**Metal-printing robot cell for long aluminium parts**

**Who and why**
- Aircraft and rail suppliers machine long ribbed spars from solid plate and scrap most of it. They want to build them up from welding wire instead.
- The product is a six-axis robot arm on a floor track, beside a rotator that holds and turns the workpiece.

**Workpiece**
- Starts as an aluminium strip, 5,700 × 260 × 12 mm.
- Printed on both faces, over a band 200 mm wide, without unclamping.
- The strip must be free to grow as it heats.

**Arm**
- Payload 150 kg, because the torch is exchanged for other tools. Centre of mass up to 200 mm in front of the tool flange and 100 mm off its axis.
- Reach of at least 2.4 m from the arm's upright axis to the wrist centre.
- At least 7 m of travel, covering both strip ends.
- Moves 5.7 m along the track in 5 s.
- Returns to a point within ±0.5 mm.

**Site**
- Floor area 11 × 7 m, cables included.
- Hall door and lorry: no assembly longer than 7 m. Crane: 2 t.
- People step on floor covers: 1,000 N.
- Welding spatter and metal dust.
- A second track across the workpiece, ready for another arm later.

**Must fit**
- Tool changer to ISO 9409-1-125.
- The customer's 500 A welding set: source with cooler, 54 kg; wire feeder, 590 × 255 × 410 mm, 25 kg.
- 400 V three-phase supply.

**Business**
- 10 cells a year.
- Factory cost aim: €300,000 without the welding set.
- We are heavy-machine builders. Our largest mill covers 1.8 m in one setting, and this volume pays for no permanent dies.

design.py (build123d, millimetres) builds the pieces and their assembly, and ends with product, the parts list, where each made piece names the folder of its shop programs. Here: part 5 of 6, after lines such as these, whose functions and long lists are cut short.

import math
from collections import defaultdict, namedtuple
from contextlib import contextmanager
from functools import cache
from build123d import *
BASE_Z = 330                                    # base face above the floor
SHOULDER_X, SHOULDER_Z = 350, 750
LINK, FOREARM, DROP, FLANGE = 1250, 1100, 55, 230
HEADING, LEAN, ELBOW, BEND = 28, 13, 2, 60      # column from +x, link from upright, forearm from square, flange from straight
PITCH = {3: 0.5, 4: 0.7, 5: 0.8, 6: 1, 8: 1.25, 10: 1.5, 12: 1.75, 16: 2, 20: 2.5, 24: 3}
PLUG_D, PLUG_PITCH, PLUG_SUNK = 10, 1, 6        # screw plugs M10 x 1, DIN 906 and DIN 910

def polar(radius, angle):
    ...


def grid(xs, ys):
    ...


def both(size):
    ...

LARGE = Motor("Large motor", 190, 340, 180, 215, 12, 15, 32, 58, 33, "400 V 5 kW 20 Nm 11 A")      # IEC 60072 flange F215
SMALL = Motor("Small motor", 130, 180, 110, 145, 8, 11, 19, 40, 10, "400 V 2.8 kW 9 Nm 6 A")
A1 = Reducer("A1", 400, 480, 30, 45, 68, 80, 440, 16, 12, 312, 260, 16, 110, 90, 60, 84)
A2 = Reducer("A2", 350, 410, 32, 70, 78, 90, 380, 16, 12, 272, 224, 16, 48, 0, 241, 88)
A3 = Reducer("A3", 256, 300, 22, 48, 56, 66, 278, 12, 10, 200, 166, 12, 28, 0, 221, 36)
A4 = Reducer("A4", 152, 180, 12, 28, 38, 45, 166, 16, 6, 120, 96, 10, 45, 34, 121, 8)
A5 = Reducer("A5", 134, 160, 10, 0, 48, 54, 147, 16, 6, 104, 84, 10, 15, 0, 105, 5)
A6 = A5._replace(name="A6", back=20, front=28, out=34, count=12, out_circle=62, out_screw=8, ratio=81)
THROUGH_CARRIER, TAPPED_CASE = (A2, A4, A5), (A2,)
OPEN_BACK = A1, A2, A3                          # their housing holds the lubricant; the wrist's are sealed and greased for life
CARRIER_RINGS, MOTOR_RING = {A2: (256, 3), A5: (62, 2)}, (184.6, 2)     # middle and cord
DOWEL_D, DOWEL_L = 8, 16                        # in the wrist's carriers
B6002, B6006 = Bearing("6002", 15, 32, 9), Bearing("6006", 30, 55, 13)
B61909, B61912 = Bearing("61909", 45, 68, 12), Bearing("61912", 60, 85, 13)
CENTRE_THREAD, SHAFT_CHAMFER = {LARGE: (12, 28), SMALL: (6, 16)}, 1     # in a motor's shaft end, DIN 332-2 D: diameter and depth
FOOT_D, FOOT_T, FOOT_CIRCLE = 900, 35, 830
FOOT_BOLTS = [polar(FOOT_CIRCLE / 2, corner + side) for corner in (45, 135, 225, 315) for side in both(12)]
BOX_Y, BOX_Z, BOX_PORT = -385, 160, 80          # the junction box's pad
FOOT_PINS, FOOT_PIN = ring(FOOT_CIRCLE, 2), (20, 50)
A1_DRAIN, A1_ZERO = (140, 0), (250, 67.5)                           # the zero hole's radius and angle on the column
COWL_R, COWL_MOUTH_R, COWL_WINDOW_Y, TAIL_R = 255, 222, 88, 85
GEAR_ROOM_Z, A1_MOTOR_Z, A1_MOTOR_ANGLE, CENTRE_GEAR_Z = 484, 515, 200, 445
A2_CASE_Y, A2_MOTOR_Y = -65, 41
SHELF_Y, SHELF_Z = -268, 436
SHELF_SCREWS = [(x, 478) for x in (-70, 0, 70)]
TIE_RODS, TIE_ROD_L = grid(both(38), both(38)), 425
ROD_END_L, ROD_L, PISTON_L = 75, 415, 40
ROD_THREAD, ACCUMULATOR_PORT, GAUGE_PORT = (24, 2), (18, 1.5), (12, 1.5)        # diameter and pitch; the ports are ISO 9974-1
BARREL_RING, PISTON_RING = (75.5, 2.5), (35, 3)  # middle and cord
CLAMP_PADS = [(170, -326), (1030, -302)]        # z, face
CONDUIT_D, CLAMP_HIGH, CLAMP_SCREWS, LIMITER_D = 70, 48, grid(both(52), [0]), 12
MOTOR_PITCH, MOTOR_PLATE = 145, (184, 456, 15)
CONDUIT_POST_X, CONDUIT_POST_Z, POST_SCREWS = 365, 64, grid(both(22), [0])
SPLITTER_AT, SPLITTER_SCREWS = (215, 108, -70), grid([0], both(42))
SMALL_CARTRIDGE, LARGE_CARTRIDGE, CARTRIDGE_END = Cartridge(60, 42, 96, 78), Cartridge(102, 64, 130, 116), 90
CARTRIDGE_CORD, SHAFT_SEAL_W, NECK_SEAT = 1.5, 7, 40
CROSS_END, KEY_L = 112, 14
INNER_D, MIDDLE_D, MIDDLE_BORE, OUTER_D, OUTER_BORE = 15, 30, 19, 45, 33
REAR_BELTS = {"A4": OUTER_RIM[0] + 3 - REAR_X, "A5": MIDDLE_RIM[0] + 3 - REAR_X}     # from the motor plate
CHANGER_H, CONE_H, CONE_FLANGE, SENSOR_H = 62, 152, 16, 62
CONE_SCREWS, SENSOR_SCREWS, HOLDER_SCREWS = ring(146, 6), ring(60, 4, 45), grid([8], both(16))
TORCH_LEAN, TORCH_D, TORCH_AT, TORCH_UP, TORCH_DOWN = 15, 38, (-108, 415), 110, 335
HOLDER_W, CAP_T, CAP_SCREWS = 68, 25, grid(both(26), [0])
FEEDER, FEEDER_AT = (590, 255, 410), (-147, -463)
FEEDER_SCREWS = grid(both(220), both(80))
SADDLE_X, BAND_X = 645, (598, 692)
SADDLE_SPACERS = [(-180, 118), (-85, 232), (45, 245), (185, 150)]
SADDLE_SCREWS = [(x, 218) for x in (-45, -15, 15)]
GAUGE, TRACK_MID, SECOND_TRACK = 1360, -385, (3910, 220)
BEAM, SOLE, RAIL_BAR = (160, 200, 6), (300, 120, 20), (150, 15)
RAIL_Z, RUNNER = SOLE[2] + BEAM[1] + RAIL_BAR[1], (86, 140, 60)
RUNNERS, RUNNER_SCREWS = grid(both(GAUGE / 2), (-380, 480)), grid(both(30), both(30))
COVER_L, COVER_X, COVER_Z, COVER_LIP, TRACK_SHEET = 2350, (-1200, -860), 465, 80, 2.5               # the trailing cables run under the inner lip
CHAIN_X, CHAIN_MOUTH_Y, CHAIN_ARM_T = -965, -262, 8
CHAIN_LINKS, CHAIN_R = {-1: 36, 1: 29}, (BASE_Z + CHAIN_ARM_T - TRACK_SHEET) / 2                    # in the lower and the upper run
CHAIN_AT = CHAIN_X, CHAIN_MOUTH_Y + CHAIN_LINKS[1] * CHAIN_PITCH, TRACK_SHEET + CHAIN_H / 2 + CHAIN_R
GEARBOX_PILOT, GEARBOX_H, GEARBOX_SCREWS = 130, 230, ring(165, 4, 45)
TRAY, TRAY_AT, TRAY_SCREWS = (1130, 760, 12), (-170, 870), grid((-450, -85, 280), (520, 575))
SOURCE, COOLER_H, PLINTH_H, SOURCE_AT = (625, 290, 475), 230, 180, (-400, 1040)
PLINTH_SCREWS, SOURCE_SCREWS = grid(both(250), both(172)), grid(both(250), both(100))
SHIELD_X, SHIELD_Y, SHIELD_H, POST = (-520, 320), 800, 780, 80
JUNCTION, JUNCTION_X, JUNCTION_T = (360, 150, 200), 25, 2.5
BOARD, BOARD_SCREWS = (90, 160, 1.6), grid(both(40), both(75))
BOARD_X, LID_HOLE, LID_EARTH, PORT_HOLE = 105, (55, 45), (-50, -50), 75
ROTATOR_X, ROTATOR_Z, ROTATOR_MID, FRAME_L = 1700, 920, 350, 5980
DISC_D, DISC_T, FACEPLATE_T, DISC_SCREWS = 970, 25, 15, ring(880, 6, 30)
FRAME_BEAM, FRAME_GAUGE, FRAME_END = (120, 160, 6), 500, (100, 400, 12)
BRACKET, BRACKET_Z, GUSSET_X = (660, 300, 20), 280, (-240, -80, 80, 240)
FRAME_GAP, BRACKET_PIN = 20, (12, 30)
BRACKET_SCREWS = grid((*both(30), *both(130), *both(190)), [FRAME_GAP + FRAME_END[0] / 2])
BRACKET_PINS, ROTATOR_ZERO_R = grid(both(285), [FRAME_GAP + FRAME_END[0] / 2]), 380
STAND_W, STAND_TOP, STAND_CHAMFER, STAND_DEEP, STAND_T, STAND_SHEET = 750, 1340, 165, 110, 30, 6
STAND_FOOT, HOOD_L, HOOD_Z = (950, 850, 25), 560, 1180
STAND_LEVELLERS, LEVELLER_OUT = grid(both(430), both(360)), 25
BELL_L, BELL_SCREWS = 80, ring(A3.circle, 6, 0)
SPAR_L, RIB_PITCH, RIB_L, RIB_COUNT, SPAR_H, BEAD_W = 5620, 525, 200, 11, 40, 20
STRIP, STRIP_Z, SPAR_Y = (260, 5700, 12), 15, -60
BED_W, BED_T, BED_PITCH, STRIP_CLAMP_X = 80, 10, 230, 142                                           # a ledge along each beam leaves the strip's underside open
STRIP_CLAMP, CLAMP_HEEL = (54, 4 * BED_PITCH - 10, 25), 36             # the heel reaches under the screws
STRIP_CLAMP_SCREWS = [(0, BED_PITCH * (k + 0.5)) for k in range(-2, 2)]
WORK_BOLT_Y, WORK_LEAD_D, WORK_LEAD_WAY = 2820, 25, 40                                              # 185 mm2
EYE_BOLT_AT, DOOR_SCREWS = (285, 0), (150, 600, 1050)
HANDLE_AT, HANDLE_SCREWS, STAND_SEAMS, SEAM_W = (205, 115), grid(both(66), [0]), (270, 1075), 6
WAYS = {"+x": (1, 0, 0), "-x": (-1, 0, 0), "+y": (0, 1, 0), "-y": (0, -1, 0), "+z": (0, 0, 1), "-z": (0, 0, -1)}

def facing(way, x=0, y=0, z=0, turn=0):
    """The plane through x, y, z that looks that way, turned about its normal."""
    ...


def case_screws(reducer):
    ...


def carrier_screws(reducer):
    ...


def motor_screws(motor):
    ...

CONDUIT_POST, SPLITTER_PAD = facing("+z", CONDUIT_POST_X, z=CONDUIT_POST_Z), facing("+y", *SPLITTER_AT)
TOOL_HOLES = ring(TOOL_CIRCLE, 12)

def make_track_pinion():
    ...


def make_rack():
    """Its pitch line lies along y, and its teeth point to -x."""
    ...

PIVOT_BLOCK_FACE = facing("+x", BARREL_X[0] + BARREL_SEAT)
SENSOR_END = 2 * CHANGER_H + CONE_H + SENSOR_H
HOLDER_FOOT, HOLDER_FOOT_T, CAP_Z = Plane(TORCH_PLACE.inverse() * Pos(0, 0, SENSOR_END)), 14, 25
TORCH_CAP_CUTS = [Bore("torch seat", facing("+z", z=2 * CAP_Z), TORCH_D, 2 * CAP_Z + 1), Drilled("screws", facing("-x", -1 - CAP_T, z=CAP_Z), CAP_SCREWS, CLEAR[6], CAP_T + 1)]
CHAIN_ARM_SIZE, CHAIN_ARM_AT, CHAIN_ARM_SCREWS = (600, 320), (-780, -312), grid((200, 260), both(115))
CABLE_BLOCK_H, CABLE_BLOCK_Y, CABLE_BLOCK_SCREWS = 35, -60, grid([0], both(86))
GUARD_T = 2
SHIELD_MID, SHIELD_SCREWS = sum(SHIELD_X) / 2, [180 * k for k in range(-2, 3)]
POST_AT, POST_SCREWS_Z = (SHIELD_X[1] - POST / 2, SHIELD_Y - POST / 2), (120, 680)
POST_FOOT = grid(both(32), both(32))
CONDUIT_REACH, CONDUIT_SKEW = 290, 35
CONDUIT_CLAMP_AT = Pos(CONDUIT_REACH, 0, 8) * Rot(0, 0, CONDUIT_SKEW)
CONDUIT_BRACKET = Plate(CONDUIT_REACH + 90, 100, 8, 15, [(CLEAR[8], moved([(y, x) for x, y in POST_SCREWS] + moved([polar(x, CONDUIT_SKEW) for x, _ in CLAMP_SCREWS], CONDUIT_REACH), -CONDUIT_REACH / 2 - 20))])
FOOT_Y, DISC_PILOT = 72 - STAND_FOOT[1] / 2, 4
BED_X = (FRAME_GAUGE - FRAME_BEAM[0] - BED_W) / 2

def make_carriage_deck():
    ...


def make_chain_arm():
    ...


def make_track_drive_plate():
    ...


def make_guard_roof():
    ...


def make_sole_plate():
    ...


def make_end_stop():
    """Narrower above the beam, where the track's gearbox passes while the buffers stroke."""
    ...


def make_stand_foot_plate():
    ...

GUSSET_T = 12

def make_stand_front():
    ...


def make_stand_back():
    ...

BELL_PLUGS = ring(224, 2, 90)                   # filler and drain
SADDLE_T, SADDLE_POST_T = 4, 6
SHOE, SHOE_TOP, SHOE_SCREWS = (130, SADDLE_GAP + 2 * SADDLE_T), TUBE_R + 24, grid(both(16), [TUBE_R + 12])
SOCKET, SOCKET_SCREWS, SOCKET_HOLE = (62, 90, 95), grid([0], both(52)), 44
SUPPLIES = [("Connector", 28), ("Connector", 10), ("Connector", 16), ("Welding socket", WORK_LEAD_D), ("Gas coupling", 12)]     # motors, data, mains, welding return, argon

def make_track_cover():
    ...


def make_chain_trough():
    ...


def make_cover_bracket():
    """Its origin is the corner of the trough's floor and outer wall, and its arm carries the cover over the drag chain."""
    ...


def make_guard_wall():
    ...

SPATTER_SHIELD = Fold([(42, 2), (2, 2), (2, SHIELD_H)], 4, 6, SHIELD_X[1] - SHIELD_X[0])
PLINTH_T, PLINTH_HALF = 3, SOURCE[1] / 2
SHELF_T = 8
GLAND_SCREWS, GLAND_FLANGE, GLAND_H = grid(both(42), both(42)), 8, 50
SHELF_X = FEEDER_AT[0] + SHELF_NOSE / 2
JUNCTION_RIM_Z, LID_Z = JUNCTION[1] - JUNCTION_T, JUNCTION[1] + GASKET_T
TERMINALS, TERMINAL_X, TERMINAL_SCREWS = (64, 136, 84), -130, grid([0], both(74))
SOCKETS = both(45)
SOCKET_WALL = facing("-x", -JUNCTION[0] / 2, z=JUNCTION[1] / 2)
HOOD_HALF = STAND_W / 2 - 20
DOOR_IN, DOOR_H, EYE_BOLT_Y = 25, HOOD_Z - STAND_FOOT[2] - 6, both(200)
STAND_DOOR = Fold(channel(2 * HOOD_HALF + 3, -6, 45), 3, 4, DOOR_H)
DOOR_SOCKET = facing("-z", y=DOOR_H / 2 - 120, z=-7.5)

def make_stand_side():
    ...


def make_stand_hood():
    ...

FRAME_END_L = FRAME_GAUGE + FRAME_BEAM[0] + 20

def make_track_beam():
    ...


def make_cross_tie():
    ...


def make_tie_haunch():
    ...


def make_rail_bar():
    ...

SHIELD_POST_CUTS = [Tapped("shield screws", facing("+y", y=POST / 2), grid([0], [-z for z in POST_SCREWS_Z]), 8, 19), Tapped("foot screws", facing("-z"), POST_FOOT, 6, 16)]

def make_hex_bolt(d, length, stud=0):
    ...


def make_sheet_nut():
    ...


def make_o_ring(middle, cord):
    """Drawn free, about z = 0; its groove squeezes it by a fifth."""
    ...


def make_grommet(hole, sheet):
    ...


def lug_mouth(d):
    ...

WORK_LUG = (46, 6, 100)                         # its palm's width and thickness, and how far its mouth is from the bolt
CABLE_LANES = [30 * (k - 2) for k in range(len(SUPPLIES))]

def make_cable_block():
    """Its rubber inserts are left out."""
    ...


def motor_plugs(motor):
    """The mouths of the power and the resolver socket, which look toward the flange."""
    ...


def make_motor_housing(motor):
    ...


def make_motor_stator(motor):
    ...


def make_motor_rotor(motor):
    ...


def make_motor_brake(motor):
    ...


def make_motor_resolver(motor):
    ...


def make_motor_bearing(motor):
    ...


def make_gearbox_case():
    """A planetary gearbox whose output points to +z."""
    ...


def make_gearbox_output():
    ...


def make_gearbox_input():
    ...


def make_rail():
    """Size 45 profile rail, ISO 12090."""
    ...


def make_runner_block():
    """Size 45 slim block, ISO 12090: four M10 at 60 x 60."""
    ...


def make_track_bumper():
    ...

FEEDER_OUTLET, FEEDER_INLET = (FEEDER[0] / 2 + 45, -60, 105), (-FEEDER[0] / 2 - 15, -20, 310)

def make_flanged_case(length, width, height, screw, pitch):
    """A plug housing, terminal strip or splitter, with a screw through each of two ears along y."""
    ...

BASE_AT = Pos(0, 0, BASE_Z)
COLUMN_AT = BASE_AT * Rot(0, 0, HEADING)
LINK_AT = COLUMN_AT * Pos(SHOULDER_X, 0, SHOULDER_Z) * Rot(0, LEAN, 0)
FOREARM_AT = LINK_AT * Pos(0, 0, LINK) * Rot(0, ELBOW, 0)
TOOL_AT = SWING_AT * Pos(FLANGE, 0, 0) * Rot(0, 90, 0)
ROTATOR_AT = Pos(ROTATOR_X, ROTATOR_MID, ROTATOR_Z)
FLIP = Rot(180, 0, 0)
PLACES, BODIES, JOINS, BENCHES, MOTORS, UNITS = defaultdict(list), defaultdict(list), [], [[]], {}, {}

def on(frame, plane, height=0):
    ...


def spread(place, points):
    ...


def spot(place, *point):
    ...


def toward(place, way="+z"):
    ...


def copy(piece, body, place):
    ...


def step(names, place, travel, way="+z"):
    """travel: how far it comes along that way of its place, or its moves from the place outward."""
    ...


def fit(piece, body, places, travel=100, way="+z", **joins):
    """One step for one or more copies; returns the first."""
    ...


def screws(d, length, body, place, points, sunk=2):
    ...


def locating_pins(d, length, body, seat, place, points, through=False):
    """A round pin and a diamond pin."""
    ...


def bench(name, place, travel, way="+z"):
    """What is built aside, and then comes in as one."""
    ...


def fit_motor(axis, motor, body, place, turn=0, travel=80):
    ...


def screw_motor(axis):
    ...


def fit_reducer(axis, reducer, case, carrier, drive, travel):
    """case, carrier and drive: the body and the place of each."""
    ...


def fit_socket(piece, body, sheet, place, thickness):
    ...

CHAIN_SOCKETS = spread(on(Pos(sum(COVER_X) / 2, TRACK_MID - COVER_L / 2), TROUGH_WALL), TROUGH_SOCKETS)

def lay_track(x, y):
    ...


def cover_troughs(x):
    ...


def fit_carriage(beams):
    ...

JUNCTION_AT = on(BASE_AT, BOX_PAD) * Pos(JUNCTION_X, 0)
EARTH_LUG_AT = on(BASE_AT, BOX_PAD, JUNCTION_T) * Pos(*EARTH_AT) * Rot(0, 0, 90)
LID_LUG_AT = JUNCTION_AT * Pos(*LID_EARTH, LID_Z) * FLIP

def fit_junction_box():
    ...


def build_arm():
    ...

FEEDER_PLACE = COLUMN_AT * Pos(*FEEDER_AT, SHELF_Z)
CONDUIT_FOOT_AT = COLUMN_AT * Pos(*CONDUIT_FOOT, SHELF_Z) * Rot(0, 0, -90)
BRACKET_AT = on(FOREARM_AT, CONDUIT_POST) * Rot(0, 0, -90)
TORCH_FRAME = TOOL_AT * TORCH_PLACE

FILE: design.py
def fit_clamp(body, place, sheet=0):
    """Screwed to a casting, or bolted through a sheet."""
    fit("Conduit clamp", body, place)
    fit("Clamp sleeve", body, spread(place, CLAMP_SCREWS), CLAMP_HIGH + 2)
    screws(8, 65 if sheet else 60, body, place * Pos(0, 0, CLAMP_HIGH + 1), CLAMP_SCREWS)
    if sheet:
        fit("Nut M8", body, spread(place * FLIP * Pos(0, 0, sheet), CLAMP_SCREWS), 20)


def dress_arm():
    for z, y in CLAMP_PADS:
        fit_clamp("link", on(LINK_AT, facing("-y", y=y, z=z)))
    fit("Conduit bracket", "forearm", BRACKET_AT * Pos(CONDUIT_REACH / 2 + 20, 0))
    screws(8, 20, "forearm", on(FOREARM_AT, CONDUIT_POST, CONDUIT_BRACKET.thickness), POST_SCREWS)
    fit_clamp("forearm", BRACKET_AT * CONDUIT_CLAMP_AT, CONDUIT_BRACKET.thickness)
    shoe = fit("Saddle shoe", "forearm", FOREARM_AT * Pos(SADDLE_X, 0, -DROP))
    bands = [copy("Hose band", "forearm", FOREARM_AT * Pos(x, 0, -DROP)) for x in BAND_X]
    BENCHES[-1].append({"put": bands, "in_place": "opened"})
    JOINS.extend([band, other, "clamp"] for band in bands for other in (shoe, "Forearm-1"))
    face = on(FOREARM_AT, facing("-y", SADDLE_X, -SHOE[1] / 2))
    with bench("hose saddle", face, 40):
        fit("Saddle cheek", "forearm", face * Pos(0, 0, -SADDLE_T))
        screws(8, 60, "forearm", face, SADDLE_SPACERS)
        fit("Saddle spacer", "forearm", spread(face * Pos(0, 0, SADDLE_T - SHOE[1]), SADDLE_SPACERS), 60, "-z")
        fit("Saddle cheek", "forearm", face * Pos(0, 0, -SHOE[1]), 20, "-z")
        fit("Nut M8", "forearm", [place * FLIP for place in spread(face * Pos(0, 0, -SHOE[1]), SADDLE_SPACERS)], 20)
        fit("Saddle post", "forearm", face, 20)
        screws(6, 16, "forearm", face * Pos(0, 0, SADDLE_POST_T), SADDLE_SCREWS)
        fit("Nut M6", "forearm", [place * FLIP for place in spread(face * Pos(0, 0, -SADDLE_T), SADDLE_SCREWS)], 10)
    screws(8, 20, "forearm", face * Pos(0, -DROP, SADDLE_POST_T), SHOE_SCREWS)
    fit("Feeder shelf", "column", COLUMN_AT * Pos(SHELF_X, SHELF_Y, SHELF_Z) * Rot(0, 0, -90), way="+x")
    screws(12, 30, "column", on(COLUMN_AT, facing("-y", y=SHELF_Y), SHELF_T), SHELF_SCREWS)
    fit("Conduit gland", "column", CONDUIT_FOOT_AT, 200, "+x")
    screws(8, 25, "column", CONDUIT_FOOT_AT * FLIP * Pos(0, 0, SHELF_T), GLAND_SCREWS)
    fit("Nut M8", "column", spread(CONDUIT_FOOT_AT * Pos(0, 0, GLAND_FLANGE), GLAND_SCREWS), 12)
    door = on(FEEDER_PLACE, facing("-y", y=2 - FEEDER[1] / 2))
    step([copy("Wire feeder", "column", FEEDER_PLACE), copy("Feeder panel", "column", FEEDER_PLACE * Pos(-70, -10, FEEDER[2] - 18)),
          *[copy("Feeder latch", "column", place) for place in spread(door, grid(both(215), (50, 336)))]], FEEDER_PLACE, 300, "-y")
    screws(8, 20, "column", FEEDER_PLACE * FLIP * Pos(0, 0, SHELF_T), FEEDER_SCREWS)


def fit_print_head():
    step([copy("Changer robot side", "flange", TOOL_AT), copy("Changer tool side", "flange", TOOL_AT * Pos(0, 0, CHANGER_H))], TOOL_AT, 12)
    screws(10, 30, "flange", TOOL_AT * Pos(0, 0, 15), TOOL_HOLES[1::2], 2 * CHANGER_H)
    cone = TOOL_AT * Pos(0, 0, 2 * CHANGER_H)
    fit("Torch cone", "flange", cone, 20)
    screws(8, 30, "flange", cone * Pos(0, 0, CONE_FLANGE), CONE_SCREWS)
    fit("Collision sensor", "flange", cone * Pos(0, 0, CONE_H), 20)
    screws(5, 20, "flange", cone * Pos(0, 0, CONE_H + 10), SENSOR_SCREWS, SENSOR_H)
    holder = fit("Torch holder", "flange", TORCH_FRAME, 20)
    screws(6, 25, "flange", TOOL_AT * Pos(0, 0, SENSOR_END + HOLDER_FOOT_T), HOLDER_SCREWS)
    torch = fit("Torch", "flange", TORCH_FRAME, 40, "-x", clamp=holder)
    fit("Torch cap", "flange", TORCH_FRAME, 40, "-x", clamp=torch)
    screws(6, 40, "flange", on(TORCH_FRAME, TORCH_CAP_CUTS[1].plane), CAP_SCREWS)


SOURCE_PLACE = BASE_AT * Pos(*SOURCE_AT, TRAY[2] + PLINTH_H)


def fit_welding_gear():
    tray = BASE_AT * Pos(0, 0, TRAY[2])
    fit("Equipment tray", "carriage", BASE_AT * Pos(*TRAY_AT))
    screws(12, 35, "carriage", tray, TRAY_SCREWS)
    shield = tray * Pos(SHIELD_MID, SHIELD_Y) * Rot(0, 0, 90)
    with bench("shield", tray, 100):
        fit("Spatter shield", "carriage", shield)
        fit("Shield post", "carriage", tray * Pos(*POST_AT), way="-y")
        screws(8, 20, "carriage", on(tray * Pos(*POST_AT), SHIELD_POST_CUTS[0].plane, SPATTER_SHIELD.thickness), SHIELD_POST_CUTS[0].at)
    screws(8, 16, "carriage", shield * Pos(0, 0, SPATTER_SHIELD.thickness), grid([24], SHIELD_SCREWS))
    screws(6, 25, "carriage", BASE_AT * Pos(*POST_AT) * FLIP, POST_FOOT)
    with bench("welding source", tray, 100):
        fit("Source plinth", "carriage", tray * Pos(*SOURCE_AT) * Rot(0, 0, 90))
        step([copy("Torch cooler", "carriage", SOURCE_PLACE), copy("Welding source", "carriage", SOURCE_PLACE * Pos(0, 0, COOLER_H))], tray, 50)
        screws(8, 16, "carriage", SOURCE_PLACE * FLIP * Pos(0, 0, PLINTH_T), SOURCE_SCREWS)
    screws(8, 16, "carriage", tray * Pos(*SOURCE_AT, PLINTH_T), PLINTH_SCREWS)


FACEPLATE_Y = A3.out - DISC_PILOT + DISC_T + FACEPLATE_T
STAND_Y = FRAME_L / 2 + FRAME_END[0] + FRAME_GAP + FACEPLATE_Y
STANDS = [Pos(ROTATOR_X, ROTATOR_MID) * Rot(0, 0, turn) * Pos(0, -STAND_Y) for turn in (0, 180)]
WORK_LUG_AT = ROTATOR_AT * Pos(0, WORK_BOLT_Y, STRIP_Z) * Rot(0, 0, 90) * FLIP
HOOD_Y = -STAND_T - STAND_DEEP - STAND_SHEET - HOOD_L / 2
DOOR = facing("+y", y=HOOD_Y - HOOD_L / 2, z=HOOD_Z - DOOR_H / 2)


def build_stand(stand, driven):
    foot = fit("Stand foot plate", "frame", stand * Pos(0, FOOT_Y))
    front = fit("Stand front", "frame", on(stand, facing("-y")), weld=foot)
    sides = [fit("Stand side", "frame", stand * Pos(0, -STAND_T - STAND_DEEP / 2) * Rot(0, 0, turn), way="+x", weld=[foot, front]) for turn in (0, 180)]
    back = fit("Stand back", "frame", on(stand, facing("-y"), STAND_T + STAND_DEEP), weld=sides)
    for turn in (0, 180):
        fit("Stand hood", "frame", stand * Pos(0, HOOD_Y) * Rot(0, 0, turn), way="+x", weld=[foot, back])
        handle = stand * Pos(0, HOOD_Y) * Rot(0, 0, turn) * Pos(*HANDLE_AT, HOOD_Z)
        fit("Hood handle", "frame", handle, 20)
        screws(8, 16, "frame", handle * FLIP * Pos(0, 0, STAND_SHEET), HANDLE_SCREWS)
    fit("Stand levelling screw", "frame", spread(stand * Pos(0, FOOT_Y, STAND_FOOT[2]), STAND_LEVELLERS), 40)
    eyes = spread(stand * Pos(0, HOOD_Y, HOOD_Z), grid(both(EYE_BOLT_AT[0]), EYE_BOLT_Y))
    fit("Eye bolt", "frame", eyes, 30)
    fit("Nut M16", "frame", [eye * Pos(0, 0, -STAND_SHEET) * FLIP for eye in eyes], 30)
    seat = on(stand, facing("+y", z=ROTATOR_Z))
    if driven:
        fit_reducer("Rotator", A3, ("frame", seat), ("rotator", seat), ("Rotator rotor", seat), 130)
        bell = seat * FLIP * Pos(0, 0, STAND_T)
        fit("Motor bell", "frame", bell, 700)
        screws(10, 100, "frame", bell * Pos(0, 0, BELL_L), BELL_SCREWS)
        fit("Oil plug", "frame", spread(bell * Pos(0, 0, BELL_L), BELL_PLUGS), 20)
        fit_motor("Rotator", LARGE, "frame", seat * Pos(0, 0, -STAND_T - BELL_L), travel=700)
        screw_motor("Rotator")
    else:
        step([copy("Tail bearing ring", "frame", seat), copy("Tail bearing hub", "rotator", seat)], seat, 50)
    screws(10, 40, "frame", seat * Pos(0, 0, A3.flange), case_screws(A3))
    end = "head" if driven else "tail"
    fit("Rotator disc", "rotator", seat * Pos(0, 0, A3.out - DISC_PILOT))
    with bench(f"{end} door", on(stand, DOOR), 100, "-z"):
        door = fit("Stand door", "frame", on(stand, DOOR))
        fit_socket("Connector" if driven else "Welding socket", "frame", door, on(on(stand, DOOR), DOOR_SOCKET), STAND_DOOR.thickness)
    for way, x in zip(("-x", "+x"), both(HOOD_HALF + STAND_DOOR.thickness)):
        fit("Screw M6x10", "frame", [on(stand, facing(way, x, HOOD_Y - HOOD_L / 2 + DOOR_IN, z)) for z in DOOR_SCREWS], 20)
    screws(12, 40, "rotator", seat * Pos(0, 0, FACEPLATE_Y - FACEPLATE_T), carrier_screws(A3))
    with bench(f"{end} bracket", seat, 40):
        disc = fit("Faceplate", "rotator", seat * Pos(0, 0, FACEPLATE_Y - FACEPLATE_T))
        root = stand * Pos(0, FACEPLATE_Y, ROTATOR_Z + BRACKET_Z)
        shelf = fit("Bracket shelf", "rotator", root * Pos(0, BRACKET[1] / 2), way="+y", weld=disc)
        fit("Bracket gusset", "rotator", [on(root, facing("+x", x - GUSSET_T / 2, z=BRACKET[2])) for x in GUSSET_X], way="+y", weld=[disc, shelf])
    screws(12, 40, "rotator", seat * Pos(0, 0, FACEPLATE_Y), DISC_SCREWS)


def fit_fixture():
    sides = [ROTATOR_AT * Pos(0, 0, STRIP_Z) * Rot(0, 0, turn) for turn in (180, 0)]
    with bench("fixture frame", ROTATOR_AT, 900, "+x"):
        beams = [fit("Frame beam", "rotator", ROTATOR_AT * Pos(x, 0)) for x in both(FRAME_GAUGE / 2)]
        for beam, side in zip(beams, sides):
            for y in both(FRAME_L / 4):
                fit("Rotator bed", "rotator", side * Pos(BED_X, y, -BED_T), weld=beam)
        for y in both((FRAME_L + FRAME_END[0]) / 2):
            place = ROTATOR_AT * Pos(0, y, BRACKET_Z - FRAME_END[1] / 2) * Rot(0, 0, 90)
            end = fit("Frame end", "rotator", place, 300, weld=beams)
            for way, at in zip(("-y", "+y"), both(FRAME_END_L / 2)):
                fit("Frame end cap", "rotator", on(place, facing(way, y=at)), weld=end)
    for k, stand in enumerate(STANDS):
        shelf = stand * Pos(0, FACEPLATE_Y, ROTATOR_Z + BRACKET_Z)
        locating_pins(*BRACKET_PIN, "rotator", f"Bracket shelf-{k + 1}", shelf * Pos(0, 0, 3), BRACKET_PINS, through=True)
        screws(12, 35, "rotator", shelf * Pos(0, 0, BRACKET[2]), BRACKET_SCREWS)
    fit("Spar", "rotator", ROTATOR_AT * Pos(0, 0, STRIP_Z))
    for side in sides:
        for k in range(-3, 3):
            place = side * Pos(STRIP_CLAMP_X, 4 * BED_PITCH * (k + 0.5))
            fit("Strip clamp", "rotator", place)
            screws(10, 35, "rotator", place * Pos(0, 0, STRIP_CLAMP[2]), STRIP_CLAMP_SCREWS)
    fit("Screw M12x35", "rotator", ROTATOR_AT * Pos(0, WORK_BOLT_Y, STRIP_Z + STRIP[2]), [(0, 0, 100), (0, -BRACKET[1], 0), (0, 0, BRACKET_Z)])
    fit("Work lug", "rotator", WORK_LUG_AT)
    fit("Nut M12", "rotator", WORK_LUG_AT * Pos(0, 0, WORK_LUG[1]), 30)


def build_cell():
    fit_carriage(lay_track(0, 0))
    lay_track(*SECOND_TRACK)
    for x in (0, SECOND_TRACK[0]):
        cover_troughs(x)
    for stand, driven in zip(STANDS, (True, False)):
        build_stand(stand, driven)
    fit_fixture()
    with bench("arm", BASE_AT, 800):
        build_arm()
    for place in spread(BASE_AT * Pos(0, 0, FOOT_T), FOOT_BOLTS):
        fit("Base bolt", "carriage", place, 72)
    fit_junction_box()
    dress_arm()
    fit_print_head()
    fit_welding_gear()


# ================================================================ the list of pieces
ORANGE, RED, BLACK, IVORY, GREY = "#dd6a1c paint", "#d3281c paint", "#161616 paint", "#c9c7b9 paint", "#9a9b96 paint"


def made_pieces():
    families = [
        ("ductile iron", BLACK, ["Base"]),
        ("ductile iron", ORANGE, ["Column", "Link arm", "Wrist housing", "Swing body"]),
        ("aluminium A356", ORANGE, ["Forearm", "Wrist cover"]),
        ("aluminium 6061-T6", ORANGE, ["Wrist motor plate", "Belt window cover"]),
        ("aluminium 6061-T6", "aluminium", ["Torch cone", "Torch holder", "Torch cap", "Saddle shoe", "Saddle spacer"]),
        ("aluminium 6063-T6", "aluminium", ["Shield post"]),
        ("steel C45", ORANGE, ["Wrist adapter"]),
        ("steel C45", "steel", ["Small bearing cartridge", "Large bearing cartridge", "Trunnion", "A5 cross shaft", "A6 cross shaft", "Inner shaft", "Middle shaft", "Piston", "Rack",
                                "Gear spacer", "Bearing spacer"]),
        ("steel C45", "blackened steel", ["Tool flange"]),
        ("steel C45", "chrome", ["Piston rod"]),
        ("steel C45", BLACK, ["Pivot block", "Balancer head"]),
        ("alloy steel 42CrMo4", "blackened steel", ["Pivot pin", "Ear pin", "Stop slider"]),
        ("alloy steel 42CrMo4", "steel", ["Centre gear", "A1 pinion", "Track pinion"]),
        ("structural steel S355", "steel", ["Outer shaft", "Cable tube"]),
        ("structural steel S355", BLACK, ["Balancer barrel", "Carriage deck", "Rail bar", "Faceplate", "Bracket shelf", "Bracket gusset", "Frame beam", "Frame end", "Frame end cap", "Rotator bed",
                                          "Strip clamp", "Stop lug", "Stop cover"]),
        ("structural steel S355", ORANGE, ["Track drive plate", "Rotator disc", "Stand front", "Motor bell"]),
        ("mild steel S235", ORANGE, ["Stand foot plate", "Stand back", "Stand side", "Stand hood", "Stand door", "Equipment tray"]),
        ("mild steel S235", IVORY, ["Track beam", "Cross tie", "Tie haunch", "Sole plate", "End stop", "Joint flange", "Track cover"]),
        ("mild steel S235", BLACK, ["Chain trough", "Cover bracket", "Conduit bracket"]),
        ("mild steel S235", GREY, ["Chain arm", "Junction box", "Junction wall", "Junction rim", "Junction lid", "Saddle post"]),
        ("mild steel S235", RED, ["Saddle cheek", "Feeder shelf"]),
        ("stainless steel 304", "stainless steel", ["Guard wall", "Guard roof", "Spatter shield", "Source plinth", "Bearing retainer"]),
        ("PA12", "black plastic", ["Conduit clamp"]),
        ("FR4", "green plastic", ["Resolver board"])]
    pieces = {name: {"folder": name.lower().replace(" ", "_"), "material": material, "finish": finish} for material, finish, names in families for name in names}
    pieces["Pivot block"]["threads"] = [{**thread, **{end: spot(PIVOT_BLOCK_FACE.location, *thread[end]) for end in ("from", "to")}} for thread in threads(12, TIE_RODS, 0, -23)]
    return pieces


def threads(d, points, z0, z1, male=False, fine=0):
    return [{"male": male, "d": d, "pitch": fine or PITCH[d], "from": [x, y, z0], "to": [x, y, z1]} for x, y in points]


def stem(d, length, fine=0):
    return threads(d, [(0, 0)], 0, -length, True, fine)


def bought_pieces():
    pieces = {name: {"bought": name.replace("Screw", "ISO4762"), "finish": "blackened steel"} for name in PLACES if name.startswith("Screw M")}
    pieces |= {"Base bolt": {"bought": "ISO4017 M24x70"}, "Set screw": {"bought": "ISO4026 M10x16"}, "Tie rod": {"bought": f"ROD M12x{TIE_ROD_L}"}}
    pieces |= {f"Nut M{d}": {"bought": f"ISO4032 M{d}"} for d in (6, 8, 12, 16)}
    pieces |= {name: {"bought": name.replace("Dowel", "ISO2338")} for name in PLACES if name.startswith("Dowel")}
    pieces["Stop cover screw"] = {"bought": "ISO10642 M8x25", "finish": "blackened steel"}

    def buy(name, bought, grams, finish="steel", material="steel", tapped=(), **more):
        pieces[name] = {"bought": bought, "finish": finish, "material": material, "grams": round(grams), **({"threads": tapped} if tapped else {}), **more}

    for motor in (LARGE, SMALL):
        for part, share, finish in (("housing", 350, BLACK), ("stator", 300, "copper"), ("rotor", 200, "steel"), ("brake", 124, "zinc steel"), ("resolver", 14, "brass"), ("bearing", 6, "steel")):
            centre = threads(CENTRE_THREAD[motor][0], [(0, 0)], motor.reach, motor.reach - CENTRE_THREAD[motor][1]) if part == "rotor" else ()
            buy(f"{motor.name} {part}", f"AC servo motor {motor.rating}, with 24 V brake, resolver and winding sensor", motor.kg * share, finish, tapped=centre)
    buy("Motor O-ring", pieces["Large motor housing"]["bought"], 2, "black rubber", "rubber FKM")
    for reducer in (A1, A2, A3, A4, A5, A6):
        unit = f"two-stage cycloidal reducer {reducer.rim} mm, {reducer.ratio}:1"
        tapped = {"case": threads(reducer.screw, case_screws(reducer), 0, reducer.flange) if reducer in TAPPED_CASE else (),
                  "carrier": () if reducer in THROUGH_CARRIER else threads(reducer.out_screw, carrier_screws(reducer), reducer.out, reducer.out - 2 * reducer.out_screw)}
        if reducer is A1:
            tapped["carrier"] += threads(PLUG_D, [A1_DRAIN], A1.out, A1.out - 12, fine=PLUG_PITCH)
        for part, share, finish in (("case", 290, ORANGE), ("carrier", 390, "blackened steel"), ("disc", 65, "steel"), ("crank", 15, "steel"), ("bearing", 38, "chrome"), ("seal", 3, "black rubber")):
            buy(f"{reducer.name} reducer {part}", unit, reducer.kg * share, finish, "rubber FKM" if part == "seal" else "steel", tapped.get(part))
        for part in ["case"] * (reducer in OPEN_BACK) + ["carrier"] * (reducer in CARRIER_RINGS):
            buy(f"{reducer.name} {part} O-ring", unit, 1 if reducer is A5 else 15, "black rubber", "rubber FKM")
        for axis in (reducer.name, "Rotator") if reducer is A3 else (reducer.name,):
            buy(f"{axis} input gear", unit, {"A1": 3000, "A2": 1300, "A3": 1200, "A4": 580, "A5": 70, "A6": 180, "Rotator": 730}[axis])
    unit = "planetary gearbox size 140, 10:1"
    buy("Gearbox case", unit, 9000, BLACK, tapped=threads(10, GEARBOX_SCREWS, 0, -24) + threads(LARGE.screw, motor_screws(LARGE), -GEARBOX_H, 26 - GEARBOX_H))
    buy("Gearbox output", unit, 5000)
    buy("Gearbox input", unit, 3000)
    for bearing, grams in ((B6002, 30), (B6006, 116), (B61909, 130), (B61912, 190)):
        for side, share in (("inner", 0.3), ("outer", 0.7)):
            buy(f"Bearing {bearing.name} {side}", f"ball bearing {bearing.name}-2RS, {bearing.bore} x {bearing.outside} x {bearing.width}, clearance C3", grams * share)
    unit = "flanged toroidal roller bearing 300 mm, self-aligning, non-locating"
    buy("Tail bearing ring", unit, 15000, ORANGE)
    buy("Tail bearing hub", unit, 15000, tapped=threads(A3.out_screw, carrier_screws(A3), A3.out, A3.out - 2 * A3.out_screw))
    for (d, length), grams in ((FOOT_PIN, 88), (BRACKET_PIN, 19), ((DOWEL_D, 20), 6), ((DOWEL_D, DOWEL_L), 5)):
        buy(f"Diamond pin {d}x{length}", f"hardened and ground diamond locating pin {d} x {length}, shank p6", grams)
    buy("Needle bush 15", "sealed needle bearing HK1514-RS", 13)
    buy("Needle bush 30", "needle bearing HK3016", 32)
    buy("Key", f"parallel key DIN 6885 A 5 x 5 x {KEY_L}", 3)
    buy("Small mitre gear", "hardened mitre gear, module 2.5, 20 teeth", 150)
    buy("Large mitre gear", "hardened mitre gear, module 3, 30 teeth", 430)
    buy("Cheek pulley", "timing pulley HTD 5M, 40 teeth, bore 15", 120, "aluminium", "aluminium")
    for name, bore in (("Motor", SMALL.shaft), ("Middle", MIDDLE_D), ("Outer", OUTER_D)):
        buy(f"{name} pulley", f"timing pulley HTD 5M, 48 teeth, bore {bore}", 620 if name == "Motor" else 260, "aluminium", "aluminium")
    buy("Flanged pulley", "flanged timing pulley HTD 5M, 40 teeth, bore 15", 135, "aluminium", "aluminium")
    unit = "belt tension roller 26 x 17 on its stud"
    buy("Tension roller", unit, 28)
    buy("Cheek roller stud", unit, 70)
    for axis, grams in zip(REAR_BELTS, (135, 68)):
        buy(f"{axis} roller stud", unit, grams, tapped=threads(6, [(0, 0)], 0, 14))
    buy("Steady bush", "sintered bronze bush 15 x 19 x 15", 11, "brass", "sintered bronze")
    buy("Pinion washer", "tempered washer DIN 6340 M12, 13 x 35 x 5", 32, "blackened steel")
    buy("Thrust washer", "bronze thrust washer 15 x 26 x 1.9", 6, "brass", "bronze")
    buy("Cheek belt", "timing belt HTD 565-5M-15", 32, "black rubber", "rubber CR")
    buy("Motor belt", "timing belt HTD 535-5M-15", 30, "black rubber", "rubber CR")
    buy("Coupling", "curved-tooth coupling, keyed bores 19 and 15", 220)
    buy("Rail", "profile rail guide size 45", 32400, "blackened steel")
    buy("Runner block", "profile rail guide size 45", 2800, GREY, tapped=threads(10, RUNNER_SCREWS, RUNNER[2], RUNNER[2] - 17))
    buy("Track bumper", "hydraulic end-stop buffer, 100 stroke, 4000 J", 2600, BLACK, tapped=stem(16, 22))
    for name, through in (("Track", SOLE[2]), ("Stand", STAND_FOOT[2])):
        buy(f"{name} levelling screw", f"set screw M16 x {through + LEVELLER_OUT} with lock nut", 85, "zinc steel", tapped=stem(16, through))
    buy("Clamp sleeve", f"flanged compression limiter M8 x {CLAMP_HIGH}", 20, "blackened steel")
    buy("Hose band", "worm-drive hose clip 220 x 20", 130, "blackened steel", "stainless steel 304", flexible=True)
    buy("Eye bolt", "eye bolt DIN 580 M16", 280, "zinc steel", tapped=stem(16, 27))
    buy("Hood handle", "bridge handle, 132 between its M8 inserts", 90, "black plastic", "PA6-GF30", threads(8, HANDLE_SCREWS, 0, 13))
    buy("Type plate", "self-adhesive aluminium type plate 60 x 36", 6, ORANGE, "aluminium")
    buy("Stop buffer", "stop buffer 44 x 30, steel core in a polyurethane jacket", 200, "#e8e4d8 plastic")
    buy("Wrist buffer", "stop buffer 25 x 20 with M6 stud, steel core in a polyurethane jacket", 50, "black plastic", tapped=stem(6, 6))
    buy("Stop pad", "polyurethane buffer block 50 x 20 x 20", 23, "black rubber", "rubber PU")
    for name, side in (("lower", -1), ("upper", 1)):
        buy(f"Drag chain {name} run", "steel cable carrier, 65 pitch, 130 x 44 inside, with end brackets", 480 * (CHAIN_LINKS[side] + 4), "zinc steel")
    buy("Pivot bush", "flanged self-lubricating bronze bush 50 x 56 x 30, bore E6", 170, "brass", "bronze")
    buy("Rod end", "rod end, 25 bore, M24 x 2", 1900, tapped=threads(ROD_THREAD[0], [(0, 0)], -ROD_END_L, -ROD_END_L - 34, True, ROD_THREAD[1]))
    buy("Wear ring", "PTFE piston guide tape 10 x 1.5, cut to length", 7, "black plastic", "PTFE", flexible=True)
    buy("Rod bush", "bronze bush 40 x 50 x 25, bore E6", 155, "brass", "bronze")
    buy("Piston seal", "hydraulic piston seal 70 x 58 x 12", 17, "black rubber", "rubber NBR")
    buy("Rod seal", "hydraulic rod seal 40 x 50 x 10", 8, "black rubber", "rubber NBR")
    buy("Rod wiper", "rod wiper 40 x 50 x 5", 5, "black rubber", "rubber NBR")
    buy("Tube seal", "radial shaft seal 75 x 90 x 8", 25, "black rubber", "rubber FKM")
    buy("Shaft seal 15", "radial shaft seal 15 x 28 x 7", 5, "black rubber", "rubber FKM")
    buy("Shaft seal 30", "radial shaft seal 30 x 47 x 7", 12, "black rubber", "rubber FKM")
    for name, size in (("Small", SMALL_CARTRIDGE), ("Large", LARGE_CARTRIDGE)):
        buy(f"{name} cartridge O-ring", f"ORING {size.nose}x{CARTRIDGE_CORD}", 1, "black rubber", "rubber FKM")
    for name, (middle, cord) in (("Barrel", BARREL_RING), ("Piston", PISTON_RING)):
        buy(f"{name} O-ring", f"ORING {middle - cord:g}x{cord:g}", 1, "black rubber", "rubber NBR")
    buy("Oil plug", "magnetic screw plug M10 x 1 with thread sealant", 18, "zinc steel", tapped=stem(PLUG_D, 14, PLUG_PITCH))
    buy("Sunk plug", "socket screw plug DIN 906 M10 x 1 with thread sealant", 4, "zinc steel", tapped=stem(PLUG_D, 8, PLUG_PITCH))
    buy("Accumulator", "diaphragm accumulator 0.75 l, 250 bar, M18 x 1.5 with port seal", 3200, BLACK, tapped=stem(ACCUMULATOR_PORT[0], 12, ACCUMULATOR_PORT[1]))
    buy("Pressure gauge", "pressure gauge 250 bar, M12 x 1.5 with port seal", 120, tapped=stem(GAUGE_PORT[0], 10, GAUGE_PORT[1]))
    buy("Filling valve", "hydraulic filling valve M12 x 1.5 with port seal", 17, tapped=stem(GAUGE_PORT[0], 10, GAUGE_PORT[1]))
    unit = "pneumatic tool changer for ISO 9409-1-125, with diamond locator"
    buy("Changer robot side", unit, 5500, "#4a4a46 paint", "aluminium")
    buy("Changer tool side", unit, 4200, "#77766e paint", "aluminium", threads(8, CONE_SCREWS, CHANGER_H, CHANGER_H - 18))
    buy("Collision sensor", "torch collision sensor 24 V", 900, "#2a2a2a paint", "aluminium", threads(6, HOLDER_SCREWS, SENSOR_H, SENSOR_H - 12))
    buy("Torch", "water-cooled machine torch 500 A", 1400, "#5c5c60 paint", "brass")
    unit = "arc welding feeder 55 V"
    buy("Wire feeder", unit, 24000, RED, tapped=threads(8, FEEDER_SCREWS, 0, 16))
    buy("Feeder panel", unit, 1400, RED, "ABS")
    buy("Feeder latch", unit, 12, "black plastic", "PA6")
    unit = "arc welding source 400 V 500 A with torch cooler"
    buy("Torch cooler", unit, 18000, RED, tapped=threads(8, SOURCE_SCREWS, 0, 16))
    buy("Welding source", unit, 36000, RED)
    buy("Connector", "heavy-duty keyed modular connector 690 V 40 A with hood", 450, GREY, "aluminium")
    buy("Welding socket", "insulated welding panel socket 500 A with plug", 420, "black plastic", "brass")
    buy("Gas coupling", "bulkhead quick coupling for shielding gas", 380, "brass", "brass")
    buy("Earth lug", "angled cable lug M8, 16 mm2", 25, "copper", "copper")
    buy("Work lug", "cable lug M12, 185 mm2", 260, "copper", "copper")
    buy("Conduit gland", "flanged gland for 70 corrugated conduit", 150, "black plastic", "PA6-GF30")
    buy("Cable block", "strain-relief block for five lines", 340, "aluminium", "aluminium")
    buy("Sheet nut", "self-clinching nut M5 for 2.5 sheet", 1, "zinc steel", tapped=threads(5, [(0, 0)], 2.2, -3))
    buy("Sheet stud", "self-clinching stud M6 x 15", 4, "zinc steel", tapped=threads(6, [(0, 0)], TRACK_SHEET, 15, True))
    buy("Lid grommet", "sealing grommet for two cables in a 32 hole", 6, "black rubber", "rubber EPDM")
    buy("Port grommet", f"split sealing grommet for seven cables in a {PORT_HOLE} hole", 30, "black rubber", "rubber EPDM")
    buy("Lid gasket", "self-adhesive gasket strip 2.4 thick", 60, "black rubber", "rubber EPDM")
    buy("Guard grommet", "cable grommet for a 50 hole", 6, "black rubber", "rubber EPDM")
    buy("Terminal strip", "double-deck terminal block 800 V 41 A: 24 poles at 8.2 pitch and, behind a partition, 14 poles for 24 V", 700, "grey plastic", "PA6 V0")
    buy("Harness splitter", "harness splitter 690 V 40 A", 350, "black plastic", "PA6 V0")
    buy("Board spacer", "male-female spacer M3 x 10", 2, "brass", "brass", stem(3, 5) + threads(3, [(0, 0)], 10, 3))
    buy("Spar", "workpiece: aluminium strip with the spar printed on it", 62000, "aluminium", "aluminium", prop=True)
    return pieces


# ================================================================ cables and hoses
def marks(body, place, *points):
    return [(body, Vector(spot(place, *point))) for point in points]


def strung(d, finish, through):
    return {"d": d, "finish": finish, "through": [[body, [round(v, 1) for v in at], [round(v, 4) for v in way.normalized()]] for body, at, way in through]}


def hung(d, points, start, end, finish="black rubber", gland=False):
    """A hose that hangs through the points; start and end are the ways that it runs there, and a gland keeps its first leg straight."""
    legs = [(b - a).normalized() for (_, a), (_, b) in zip(points, points[1:])]
    ways = [Vector(start), *[a + b for a, b in zip(legs, legs[1:])], Vector(end)]
    if gland:
        ways[1] = Vector(start)
    return strung(d, finish, [(*point, way) for point, way in zip(points, ways)])


def laid(d, corners, finish="black rubber", radius=0):
    """A cable in straight runs; the bends at its corners share the room between them, up to the radius or to ten diameters."""
    legs = [b - a for (_, a), (_, b) in zip(corners, corners[1:])]
    turns = [0, *[math.tan(math.radians(a.get_angle(b) / 2)) for a, b in zip(legs, legs[1:])], 0]
    room = [min(radius or 10 * d, (leg.length - 1) / max(a + b, 1e-6)) for leg, a, b in zip(legs, turns, turns[1:])]
    through = [(*corners[0], legs[0])]
    for k, (body, at) in enumerate(corners[1:-1]):
        for leg, side in zip(legs[k:k + 2], both(1)):
            point = at + leg.normalized() * side * min(room[k:k + 2]) * turns[k + 1]
            if min((point - through[-1][1]).length, (point - corners[-1][1]).length) > d:
                through.append((body, point, leg))
    return strung(d, finish, [*through, (*corners[-1], legs[-1])])


POWER, SIGNAL = 0, 1
LEAD_D, WRIST_LEAD_D, TRUNK_D, SHEATH, LID_WAYS = (11, 6), (8.5, 6), (20, 13), ("#c8601c rubber", "#2f6b3a rubber"), (-5, 7)
BOARD_PLUGS = {"A1": (-38, 50), "Arm": (-38, 0), "A2": (-38, -50), "Track": (38, 50), "Data": (38, -50)}
PLUG_TOP, SPLITTER = JUNCTION_T + 10 + BOARD[2], (70, 68, 60)
TERMINAL_IN, TERMINAL_OUT = (TERMINAL_X + side for side in both(TERMINALS[0] / 2))
SPLITTER_END = SPLITTER_AT[0] + SPLITTER[0] / 2
TOOL_CABLE_D, TOOL_CABLE_WAY = 10, -28
TRUNK_Y, TRUNK_Z = -320, 475                    # over the feeder's shelf, under the sweep of the link arm's ear


def plugged(axis, kind, run):
    """The last straight run into a motor's socket."""
    motor, body, place = MOTORS[axis]
    x, y, z = motor_plugs(motor)[kind]
    return marks(body, place, (x, y, z + run), (x, y, z))


def board_socket(name, high):
    """A signal cable's first run, up from its socket on the resolver board."""
    x, y = BOARD_PLUGS[name]
    return (BOARD_X + x, y, PLUG_TOP), (BOARD_X + x, y, high)


def port_way(name, kind):
    """Where a cable leaves the junction box, from the port's middle."""
    return (-12, 12)[kind], 0.36 * BOARD_PLUGS[name][1]


def through_base(name, kind, top):
    """From the terminal block or the resolver board through the base and up the cable tube."""
    u, v = port_way(name, kind)
    start = board_socket(name, 70) if kind == SIGNAL else [(TERMINAL_OUT, v, 70)]
    return marks("carriage", JUNCTION_AT, *start, (u - JUNCTION_X, v, 70)) + marks("carriage", BASE_AT, (u, -v, BOX_Z + v)) + marks("column", BASE_AT, (u, -v, top))

def harness(kind):
    """The motors' power and brake cables, or their resolver cables."""
    d, side = LEAD_D[kind], 22 * kind
    runs = [through_base("A1", kind, 600) + plugged("A1", kind, 50),
            through_base("A2", kind, 560) + marks("column", COLUMN_AT, (20 + side, COWL_WINDOW_Y, 640), (20 + side, COWL_WINDOW_Y, SHOULDER_Z + 11 - side)) + plugged("A2", kind, A2_MOTOR_Y - motor_plugs(LARGE)[kind][2] - COWL_WINDOW_Y),
            marks("forearm", FOREARM_AT, *[(SPLITTER_AT[0] - 20, y, SPLITTER_AT[2] + 10 - side) for y in (SPLITTER_AT[1] + SPLITTER[2], 225)]) + plugged("A3", kind, 55)]
    lane, thin = SPLITTER_AT[1] + 34 + 14 * kind, []
    for k, axis in enumerate(("A4", "A6", "A5")):
        z, low = MOTOR_PITCH * (1 - k) - DROP + 22 - 2 * side, -135 - 18 * k
        rise = [(-128 - 16 * k, lane, low), (-128 - 16 * k, lane, z)] if axis != "A5" else [(-20, lane, low), (-110, lane, z)]
        thin.append(marks("forearm", FOREARM_AT, *[(x, lane, SPLITTER_AT[2] + 20 - 20 * k) for x in (SPLITTER_END - SPLITTER[0], 145 + 8 * k)], (105 + 8 * k, lane, low), *rise, (-215, lane + 6, z), (-215, 85, z))
                    + plugged(axis, kind, 1)[1:])
    runs.append(marks("frame", on(on(STANDS[0], DOOR), DOOR_SOCKET), (side - 11, 0, 0), (side - 11, 0, -545)) + marks("frame", STANDS[0], (2 * side - 22, -170, 500))
                + plugged("Rotator", kind, 190))
    gland = LID_HOLE[0] + LID_WAYS[kind], LID_HOLE[1]
    start = board_socket("Track", 75) if kind == SIGNAL else [(TERMINAL_OUT, gland[1], 75)]
    track = (marks("carriage", JUNCTION_AT, *start, (*gland, 75), (*gland, 225), (gland[0], -140, 225))
             + marks("carriage", BASE_AT, (400 + side, -600, 20), (480 + side, -400, 20), (480 + side, 380, 20), (350, 560, 110 + 0.8 * side), (350, 675, 110 + 0.8 * side)) + plugged("Track", kind, 390 - 0.8 * side))
    trunk = (through_base("Arm", kind, A1_MOTOR_Z - 40) + marks("column", BASE_AT, (*port_way("Arm", kind), A1_MOTOR_Z + 100))
             + marks("column", COLUMN_AT, (side + 15, TRUNK_Y + side, 560), *[(x, TRUNK_Y + side, TRUNK_Z) for x in (130, 350)])
             + marks("link", LINK_AT, (35, -270 + side, -120), (35, -262 + side, 100), (0, -250 + side, 1000), (0, -250 + side, 1180), (90, -312, LINK + 30 - side))
             + marks("forearm", FOREARM_AT, (255 + side, -305, 100), (255 + side, 150, 125), (362, 150, SPLITTER_AT[2] + 15 - side), (SPLITTER_END, 150, SPLITTER_AT[2] + 15 - side)))
    socket = -JUNCTION[0] / 2, SOCKETS[kind], JUNCTION[1] / 2 + (-6, 16)[kind]
    feed = marks("carriage", JUNCTION_AT, socket, *(board_socket("Data", socket[2])[::-1] if kind == SIGNAL else [(TERMINAL_IN, *socket[1:])]))
    return [*[laid(d, run, SHEATH[kind]) for run in runs], *[laid(WRIST_LEAD_D[kind], run, SHEATH[kind]) for run in thin],
            laid((SUPPLIES[0][1], d)[kind], feed, SHEATH[kind]), laid(d, track, "#d8d8d0 rubber"), laid(TRUNK_D[kind], trunk)]


def trailing(k, end):
    """From its socket in the trough, through the drag chain and the block on the chain arm."""
    x, y, z = spot(CHAIN_SOCKETS[k], 0, 0, SOCKET[2])
    lane, over = CHAIN_X - 45 + 24 * k, CHAIN_ARM_AT[1] + CABLE_BLOCK_Y + CABLE_LANES[k]
    low, top, bend = CHAIN_AT[2] - CHAIN_R, BASE_Z + CHAIN_ARM_T + CABLE_BLOCK_H / 2, CHAIN_AT[1] + CHAIN_R
    return laid(SUPPLIES[k][1], marks("frame", Pos(), (x, y, z), (lane, y, low), (lane, bend, low), (lane, bend, top))
                + marks("carriage", Pos(), (lane, over, top), *[(CHAIN_ARM_AT[0] + side, over, top) for side in (-45 - 6 * k, 12)]) + end, radius=CHAIN_R)


def cables():
    def beyond_block(k):
        return marks("carriage", BASE_AT, (-620 - 20 * k, CHAIN_ARM_AT[1] + CABLE_BLOCK_Y + CABLE_LANES[k], CHAIN_ARM_T + CABLE_BLOCK_H / 2))

    def socket(kind):
        return beyond_block(kind) + marks("carriage", on(JUNCTION_AT, SOCKET_WALL), *[(SOCKETS[kind], 0, SOCKET[2] + run) for run in (130, 0)])

    def source(y, z):
        return marks("carriage", SOURCE_PLACE, (-SOURCE[0] / 2 - 90, y, z), (-SOURCE[0] / 2, y, z))

    def torch_hose(d, x, z, finish):
        points = (marks("column", FEEDER_PLACE * Pos(0, 0, z), FEEDER_OUTLET) + marks("column", COLUMN_AT * Pos(-x, 0, z), (420, -523, 520), (736, -480, 593), (973, -390, 887))
                  + marks("forearm", FOREARM_AT * Pos(-x, 0, 0), (500, -260, -466), (440, -165, -150)) + marks("forearm", FOREARM_AT * Pos(0, -x, z / 2), (452, -75, 110), (535, 0, 272), (705, 0, 296), (848, -55, 206))
                  + marks("wrist", FOREARM_AT * Pos(x, 0, z), (945, -135, 15), (1110, -185, -205)) + marks("flange", TOOL_AT * Pos(-x, 0, -z), (-118, -110, 100)) + marks("flange", TORCH_FRAME, (-x, 0, 0.3 * x - TORCH_UP)))
        return hung(d, points, toward(FEEDER_PLACE, "+x"), toward(TORCH_FRAME), finish)

    conduit = (marks("column", CONDUIT_FOOT_AT, (0, 0, GLAND_FLANGE), (0, 0, GLAND_H)) + marks("link", LINK_AT, *[(0, y - CLAMP_HIGH, z) for z, y in CLAMP_PADS], (50, -368, 1235))
               + marks("forearm", FOREARM_AT, (200, -355, 90)) + marks("forearm", BRACKET_AT * CONDUIT_CLAMP_AT, (0, 22, CLAMP_HIGH)))
    tool_lead = (marks("forearm", BRACKET_AT * CONDUIT_CLAMP_AT, (0, 22, CLAMP_HIGH)) + marks("forearm", FOREARM_AT, (400, -130, 150), (410, 40, 150), (580, 65, 105), (750, -5, 98), (821, -85, 45), (812, -160, -228))
                 + marks("wrist", FOREARM_AT, (887, -170, -350), (1011, -165, -382), (1099, -140, -298)) + marks("flange", TOOL_AT, (32, -125, -101), (-45, -118, -132), (-102, -50, -112), (-110, 0, -30)))
    # 3.9 m long, with a bight on the carriage: it takes 2.9 m at the far end of A1's range.
    link_hose = (marks("column", FEEDER_PLACE, FEEDER_INLET) + marks("column", COLUMN_AT, (-600, -465, 705), (-672, -370, 575), (-630, -190, 440))
                 + marks("carriage", BASE_AT, (-580, -180, 220), (-570, 170, 70), (-400, 470, 40), *[(x - 80, y + 628, 45) for x, y in (polar(135, angle) for angle in range(-90, 91, 45))], (-540, 740, 70), (-850, 720, 220))
                 + marks("carriage", SOURCE_PLACE, (-SOURCE[0] / 2 - 240, -110, 260), (-SOURCE[0] / 2, 0, 350)))
    door, return_socket = on(on(STANDS[1], DOOR), DOOR_SOCKET), CHAIN_SOCKETS[3]
    work_lead = (marks("frame", door, (0, 0, 0), (0, 0, -300)) + marks("frame", STANDS[1], (0, -400, ROTATOR_Z))      # it twists along the rotator's axis
                 + marks("rotator", WORK_LUG_AT, (WORK_LUG[2], 0, STRIP_Z)))
    floor_lead = (marks("frame", door, (0, 0, SOCKET[2]), (0, 0, 220)) + marks("frame", Pos(0, 0, WORK_LEAD_D / 2), (1400, 4500, 0), (-1400, 4500, 0), (-1400, -600, 0))
                  + marks("frame", return_socket, (0, 0, -205), (0, 0, 0)))
    x, y, z = lug_mouth(8)
    earth = marks("carriage", JUNCTION_AT, (TERMINAL_OUT, 60, 30), (-50, 60, 30), (-50, 60, 110)) + marks("carriage", EARTH_LUG_AT, (x, y, 108), (x, y, z))
    lid_earth = marks("carriage", JUNCTION_AT, (TERMINAL_OUT, LID_EARTH[1], 75)) + marks("carriage", LID_LUG_AT, (x, y, LID_Z - 75), (x, y, z))
    tool_cable = (marks("carriage", JUNCTION_AT, (TERMINAL_OUT, -34, 45), *[(-JUNCTION_X, TOOL_CABLE_WAY, high) for high in (45, 0)]) + marks("carriage", BASE_AT, (0, 25, BOX_Z + TOOL_CABLE_WAY))
                  + marks("column", BASE_AT, (0, 25, 630)) + marks("column", COLUMN_AT, (60, -228, 560), (150, -240, 480), (150, -240, 360)) + marks("column", CONDUIT_FOOT_AT, (0, 0, -76), (0, 0, GLAND_FLANGE)))
    return [*harness(POWER), *harness(SIGNAL), trailing(0, socket(POWER)), trailing(1, socket(SIGNAL)),
            *[trailing(k, beyond_block(k) + marks("carriage", BASE_AT, (-620 - 20 * k, 500, 40), (-800, 880 - 30 * k, 150)) + source(200 - 70 * k, 270)) for k in (2, 3, 4)],
            laid(WORK_LEAD_D, work_lead), laid(WORK_LEAD_D, floor_lead), *[laid(7, run, "#7fae2e plastic") for run in (earth, lid_earth)], laid(TOOL_CABLE_D, tool_cable),
            hung(CONDUIT_D, conduit, toward(CONDUIT_FOOT_AT), toward(BRACKET_AT * CONDUIT_CLAMP_AT, "+y"), gland=True),
            hung(18, tool_lead, toward(BRACKET_AT * CONDUIT_CLAMP_AT, "+y"), toward(TOOL_AT)),
            hung(34, link_hose, toward(FEEDER_PLACE, "-x"), WAYS["+x"]),
            torch_hose(30, 0, 0, "black rubber"), torch_hose(10, 16, 16, "#e0e0dc plastic")]


def reaching(x, y, z, track=0, spin=0, push=0):
    """The axes that move the wire's tip by x, y, z, with the torch spun about the vertical and pushed over along the track."""
    tip = Pos(*spot(TORCH_FRAME, 0, 0, TORCH_DOWN))
    tool = Pos(x, y - track, z) * tip * Rot(push, 0, spin) * tip.inverse() * TOOL_AT
    cx, cy, cz = spot(tool, 0, 0, -FLANGE)
    out, up, fore = math.hypot(cx, cy) - SHOULDER_X, cz - BASE_Z - SHOULDER_Z, math.hypot(FOREARM, DROP)
    span = math.hypot(out, up)
    heading = math.degrees(math.atan2(cy, cx))
    lean = math.degrees(math.atan2(out, up) - math.acos((LINK ** 2 + span ** 2 - fore ** 2) / (2 * LINK * span)))
    elbow = 90 - math.degrees(math.acos((LINK ** 2 + fore ** 2 - span ** 2) / (2 * LINK * fore)) + math.atan2(DROP, FOREARM))
    hand = (Rot(0, 0, heading) * Rot(0, lean + elbow, 0)).inverse() * tool
    ax, ay, az = toward(hand)
    roll, bend = math.degrees(math.atan2(ay, -az)), math.degrees(math.acos(ax))
    _, by, bz = toward((Rot(roll, 0, 0) * Rot(0, bend, 0)).inverse() * hand, "+y")
    axes = {"Track": track, "A1": heading - HEADING, "A2": lean - LEAN, "A3": elbow - ELBOW, "A4": roll, "A5": bend - BEND, "A6": math.degrees(math.atan2(bz, by))}
    return {axis: round(value, 1) for axis, value in axes.items()}


def show():
    tip = spot(TORCH_FRAME, 0, 0, TORCH_DOWN)
    wall, rib = ROTATOR_X - tip[0], ROTATOR_MID + SPAR_Y - RIB_PITCH - tip[1]
    return [{"move": reaching(wall, rib / 2, 0, -450, -4, 4), "seconds": 0.7, "steady": True},
            {"move": reaching(wall, rib, 0, -900, -8, 8), "seconds": 0.7, "steady": True},
            {"move": reaching(wall - RIB_L / 2, rib, 0, -900, 20), "seconds": 0.5},
            {"move": reaching(wall + RIB_L / 2, rib, 0, -900, 20), "seconds": 0.6, "steady": True},
            {"move": reaching(-100, rib - 1100, 620, -600, -100, -25), "seconds": 1.1},
            {"move": {"Rotator": 180}, "seconds": 1},
            {"move": reaching(0, 0, 620, 0, 30, 20) | {"Rotator": 0}, "seconds": 1.2},
            {"move": reaching(0, 0, 0), "seconds": 0.7}]


if __name__ == "__main__":
    build_cell()
    assembly = Compound(children=[
        *[place * make_sole_plate() for place in PLACES["Sole plate"]],  # Sole plate
        *[place * make_hex_bolt(16, SOLE[2], LEVELLER_OUT) for place in PLACES["Track levelling screw"]],  # Track levelling screw
        *[place * make_track_beam() for place in PLACES["Track beam"]],  # Track beam
        *[place * make_rail_bar() for place in PLACES["Rail bar"]],  # Rail bar
        *[place * make_cross_tie() for place in PLACES["Cross tie"]],  # Cross tie
        *[place * make_tie_haunch() for place in PLACES["Tie haunch"]],  # Tie haunch
        *[place * make_rail() for place in PLACES["Rail"]],  # Rail
        *[place * make_chain_trough() for place in PLACES["Chain trough"]],  # Chain trough
        *[place * make_cover_bracket() for place in PLACES["Cover bracket"]],  # Cover bracket
        *[place * make_sheet_nut() for place in PLACES["Sheet nut"]],  # Sheet nut
        *[place * make_track_cover() for place in PLACES["Track cover"]],  # Track cover
        *[place * make_flanged_case(*SOCKET, 5, 104) for place in PLACES["Connector"]],  # Connector
        *[place * make_flanged_case(56, 56, SOCKET[2], 5, 104) for place in PLACES["Welding socket"]],  # Welding socket
        *[place * make_flanged_case(48, 30, SOCKET[2], 5, 104) for place in PLACES["Gas coupling"]],  # Gas coupling
        *[place * make_rack() for place in PLACES["Rack"]],  # Rack
        *[place * make_runner_block() for place in PLACES["Runner block"]],  # Runner block
        *[place * make_end_stop() for place in PLACES["End stop"]],  # End stop
        *[place * make_track_bumper() for place in PLACES["Track bumper"]],  # Track bumper
        *[place * make_carriage_deck() for place in PLACES["Carriage deck"]],  # Carriage deck
        *[place * make_chain_arm() for place in PLACES["Chain arm"]],  # Chain arm
        *[place * make_cable_block() for place in PLACES["Cable block"]],  # Cable block
        *[place * make_track_drive_plate() for place in PLACES["Track drive plate"]],  # Track drive plate
        *[place * make_gearbox_input() for place in PLACES["Gearbox input"]],  # Gearbox input
        *[place * make_gearbox_output() for place in PLACES["Gearbox output"]],  # Gearbox output
        *[place * make_gearbox_case() for place in PLACES["Gearbox case"]],  # Gearbox case
        *[place * make_track_pinion() for place in PLACES["Track pinion"]],  # Track pinion
        *[place * make_motor_rotor(LARGE) for place in PLACES["Large motor rotor"]],  # Large motor rotor
        *[place * make_motor_housing(LARGE) for place in PLACES["Large motor housing"]],  # Large motor housing
        *[place * make_motor_stator(LARGE) for place in PLACES["Large motor stator"]],  # Large motor stator
        *[place * make_motor_brake(LARGE) for place in PLACES["Large motor brake"]],  # Large motor brake
        *[place * make_motor_resolver(LARGE) for place in PLACES["Large motor resolver"]],  # Large motor resolver
        *[place * make_o_ring(*MOTOR_RING) for place in PLACES["Motor O-ring"]],  # Motor O-ring
        *[place * make_motor_bearing(LARGE) for place in PLACES["Large motor bearing"]],  # Large motor bearing
        *[place * make_guard_roof() for place in PLACES["Guard roof"]],  # Guard roof
        *[place * make_guard_wall() for place in PLACES["Guard wall"]],  # Guard wall
        *[place * make_grommet(50, GUARD_T) for place in PLACES["Guard grommet"]],  # Guard grommet
        *[place * make_stand_foot_plate() for place in PLACES["Stand foot plate"]],  # Stand foot plate
        *[place * make_stand_front() for place in PLACES["Stand front"]],  # Stand front
        *[place * make_stand_side() for place in PLACES["Stand side"]],  # Stand side
        *[place * make_stand_back() for place in PLACES["Stand back"]],  # Stand back
        *[place * make_stand_hood() for place in PLACES["Stand hood"]],  # Stand hood
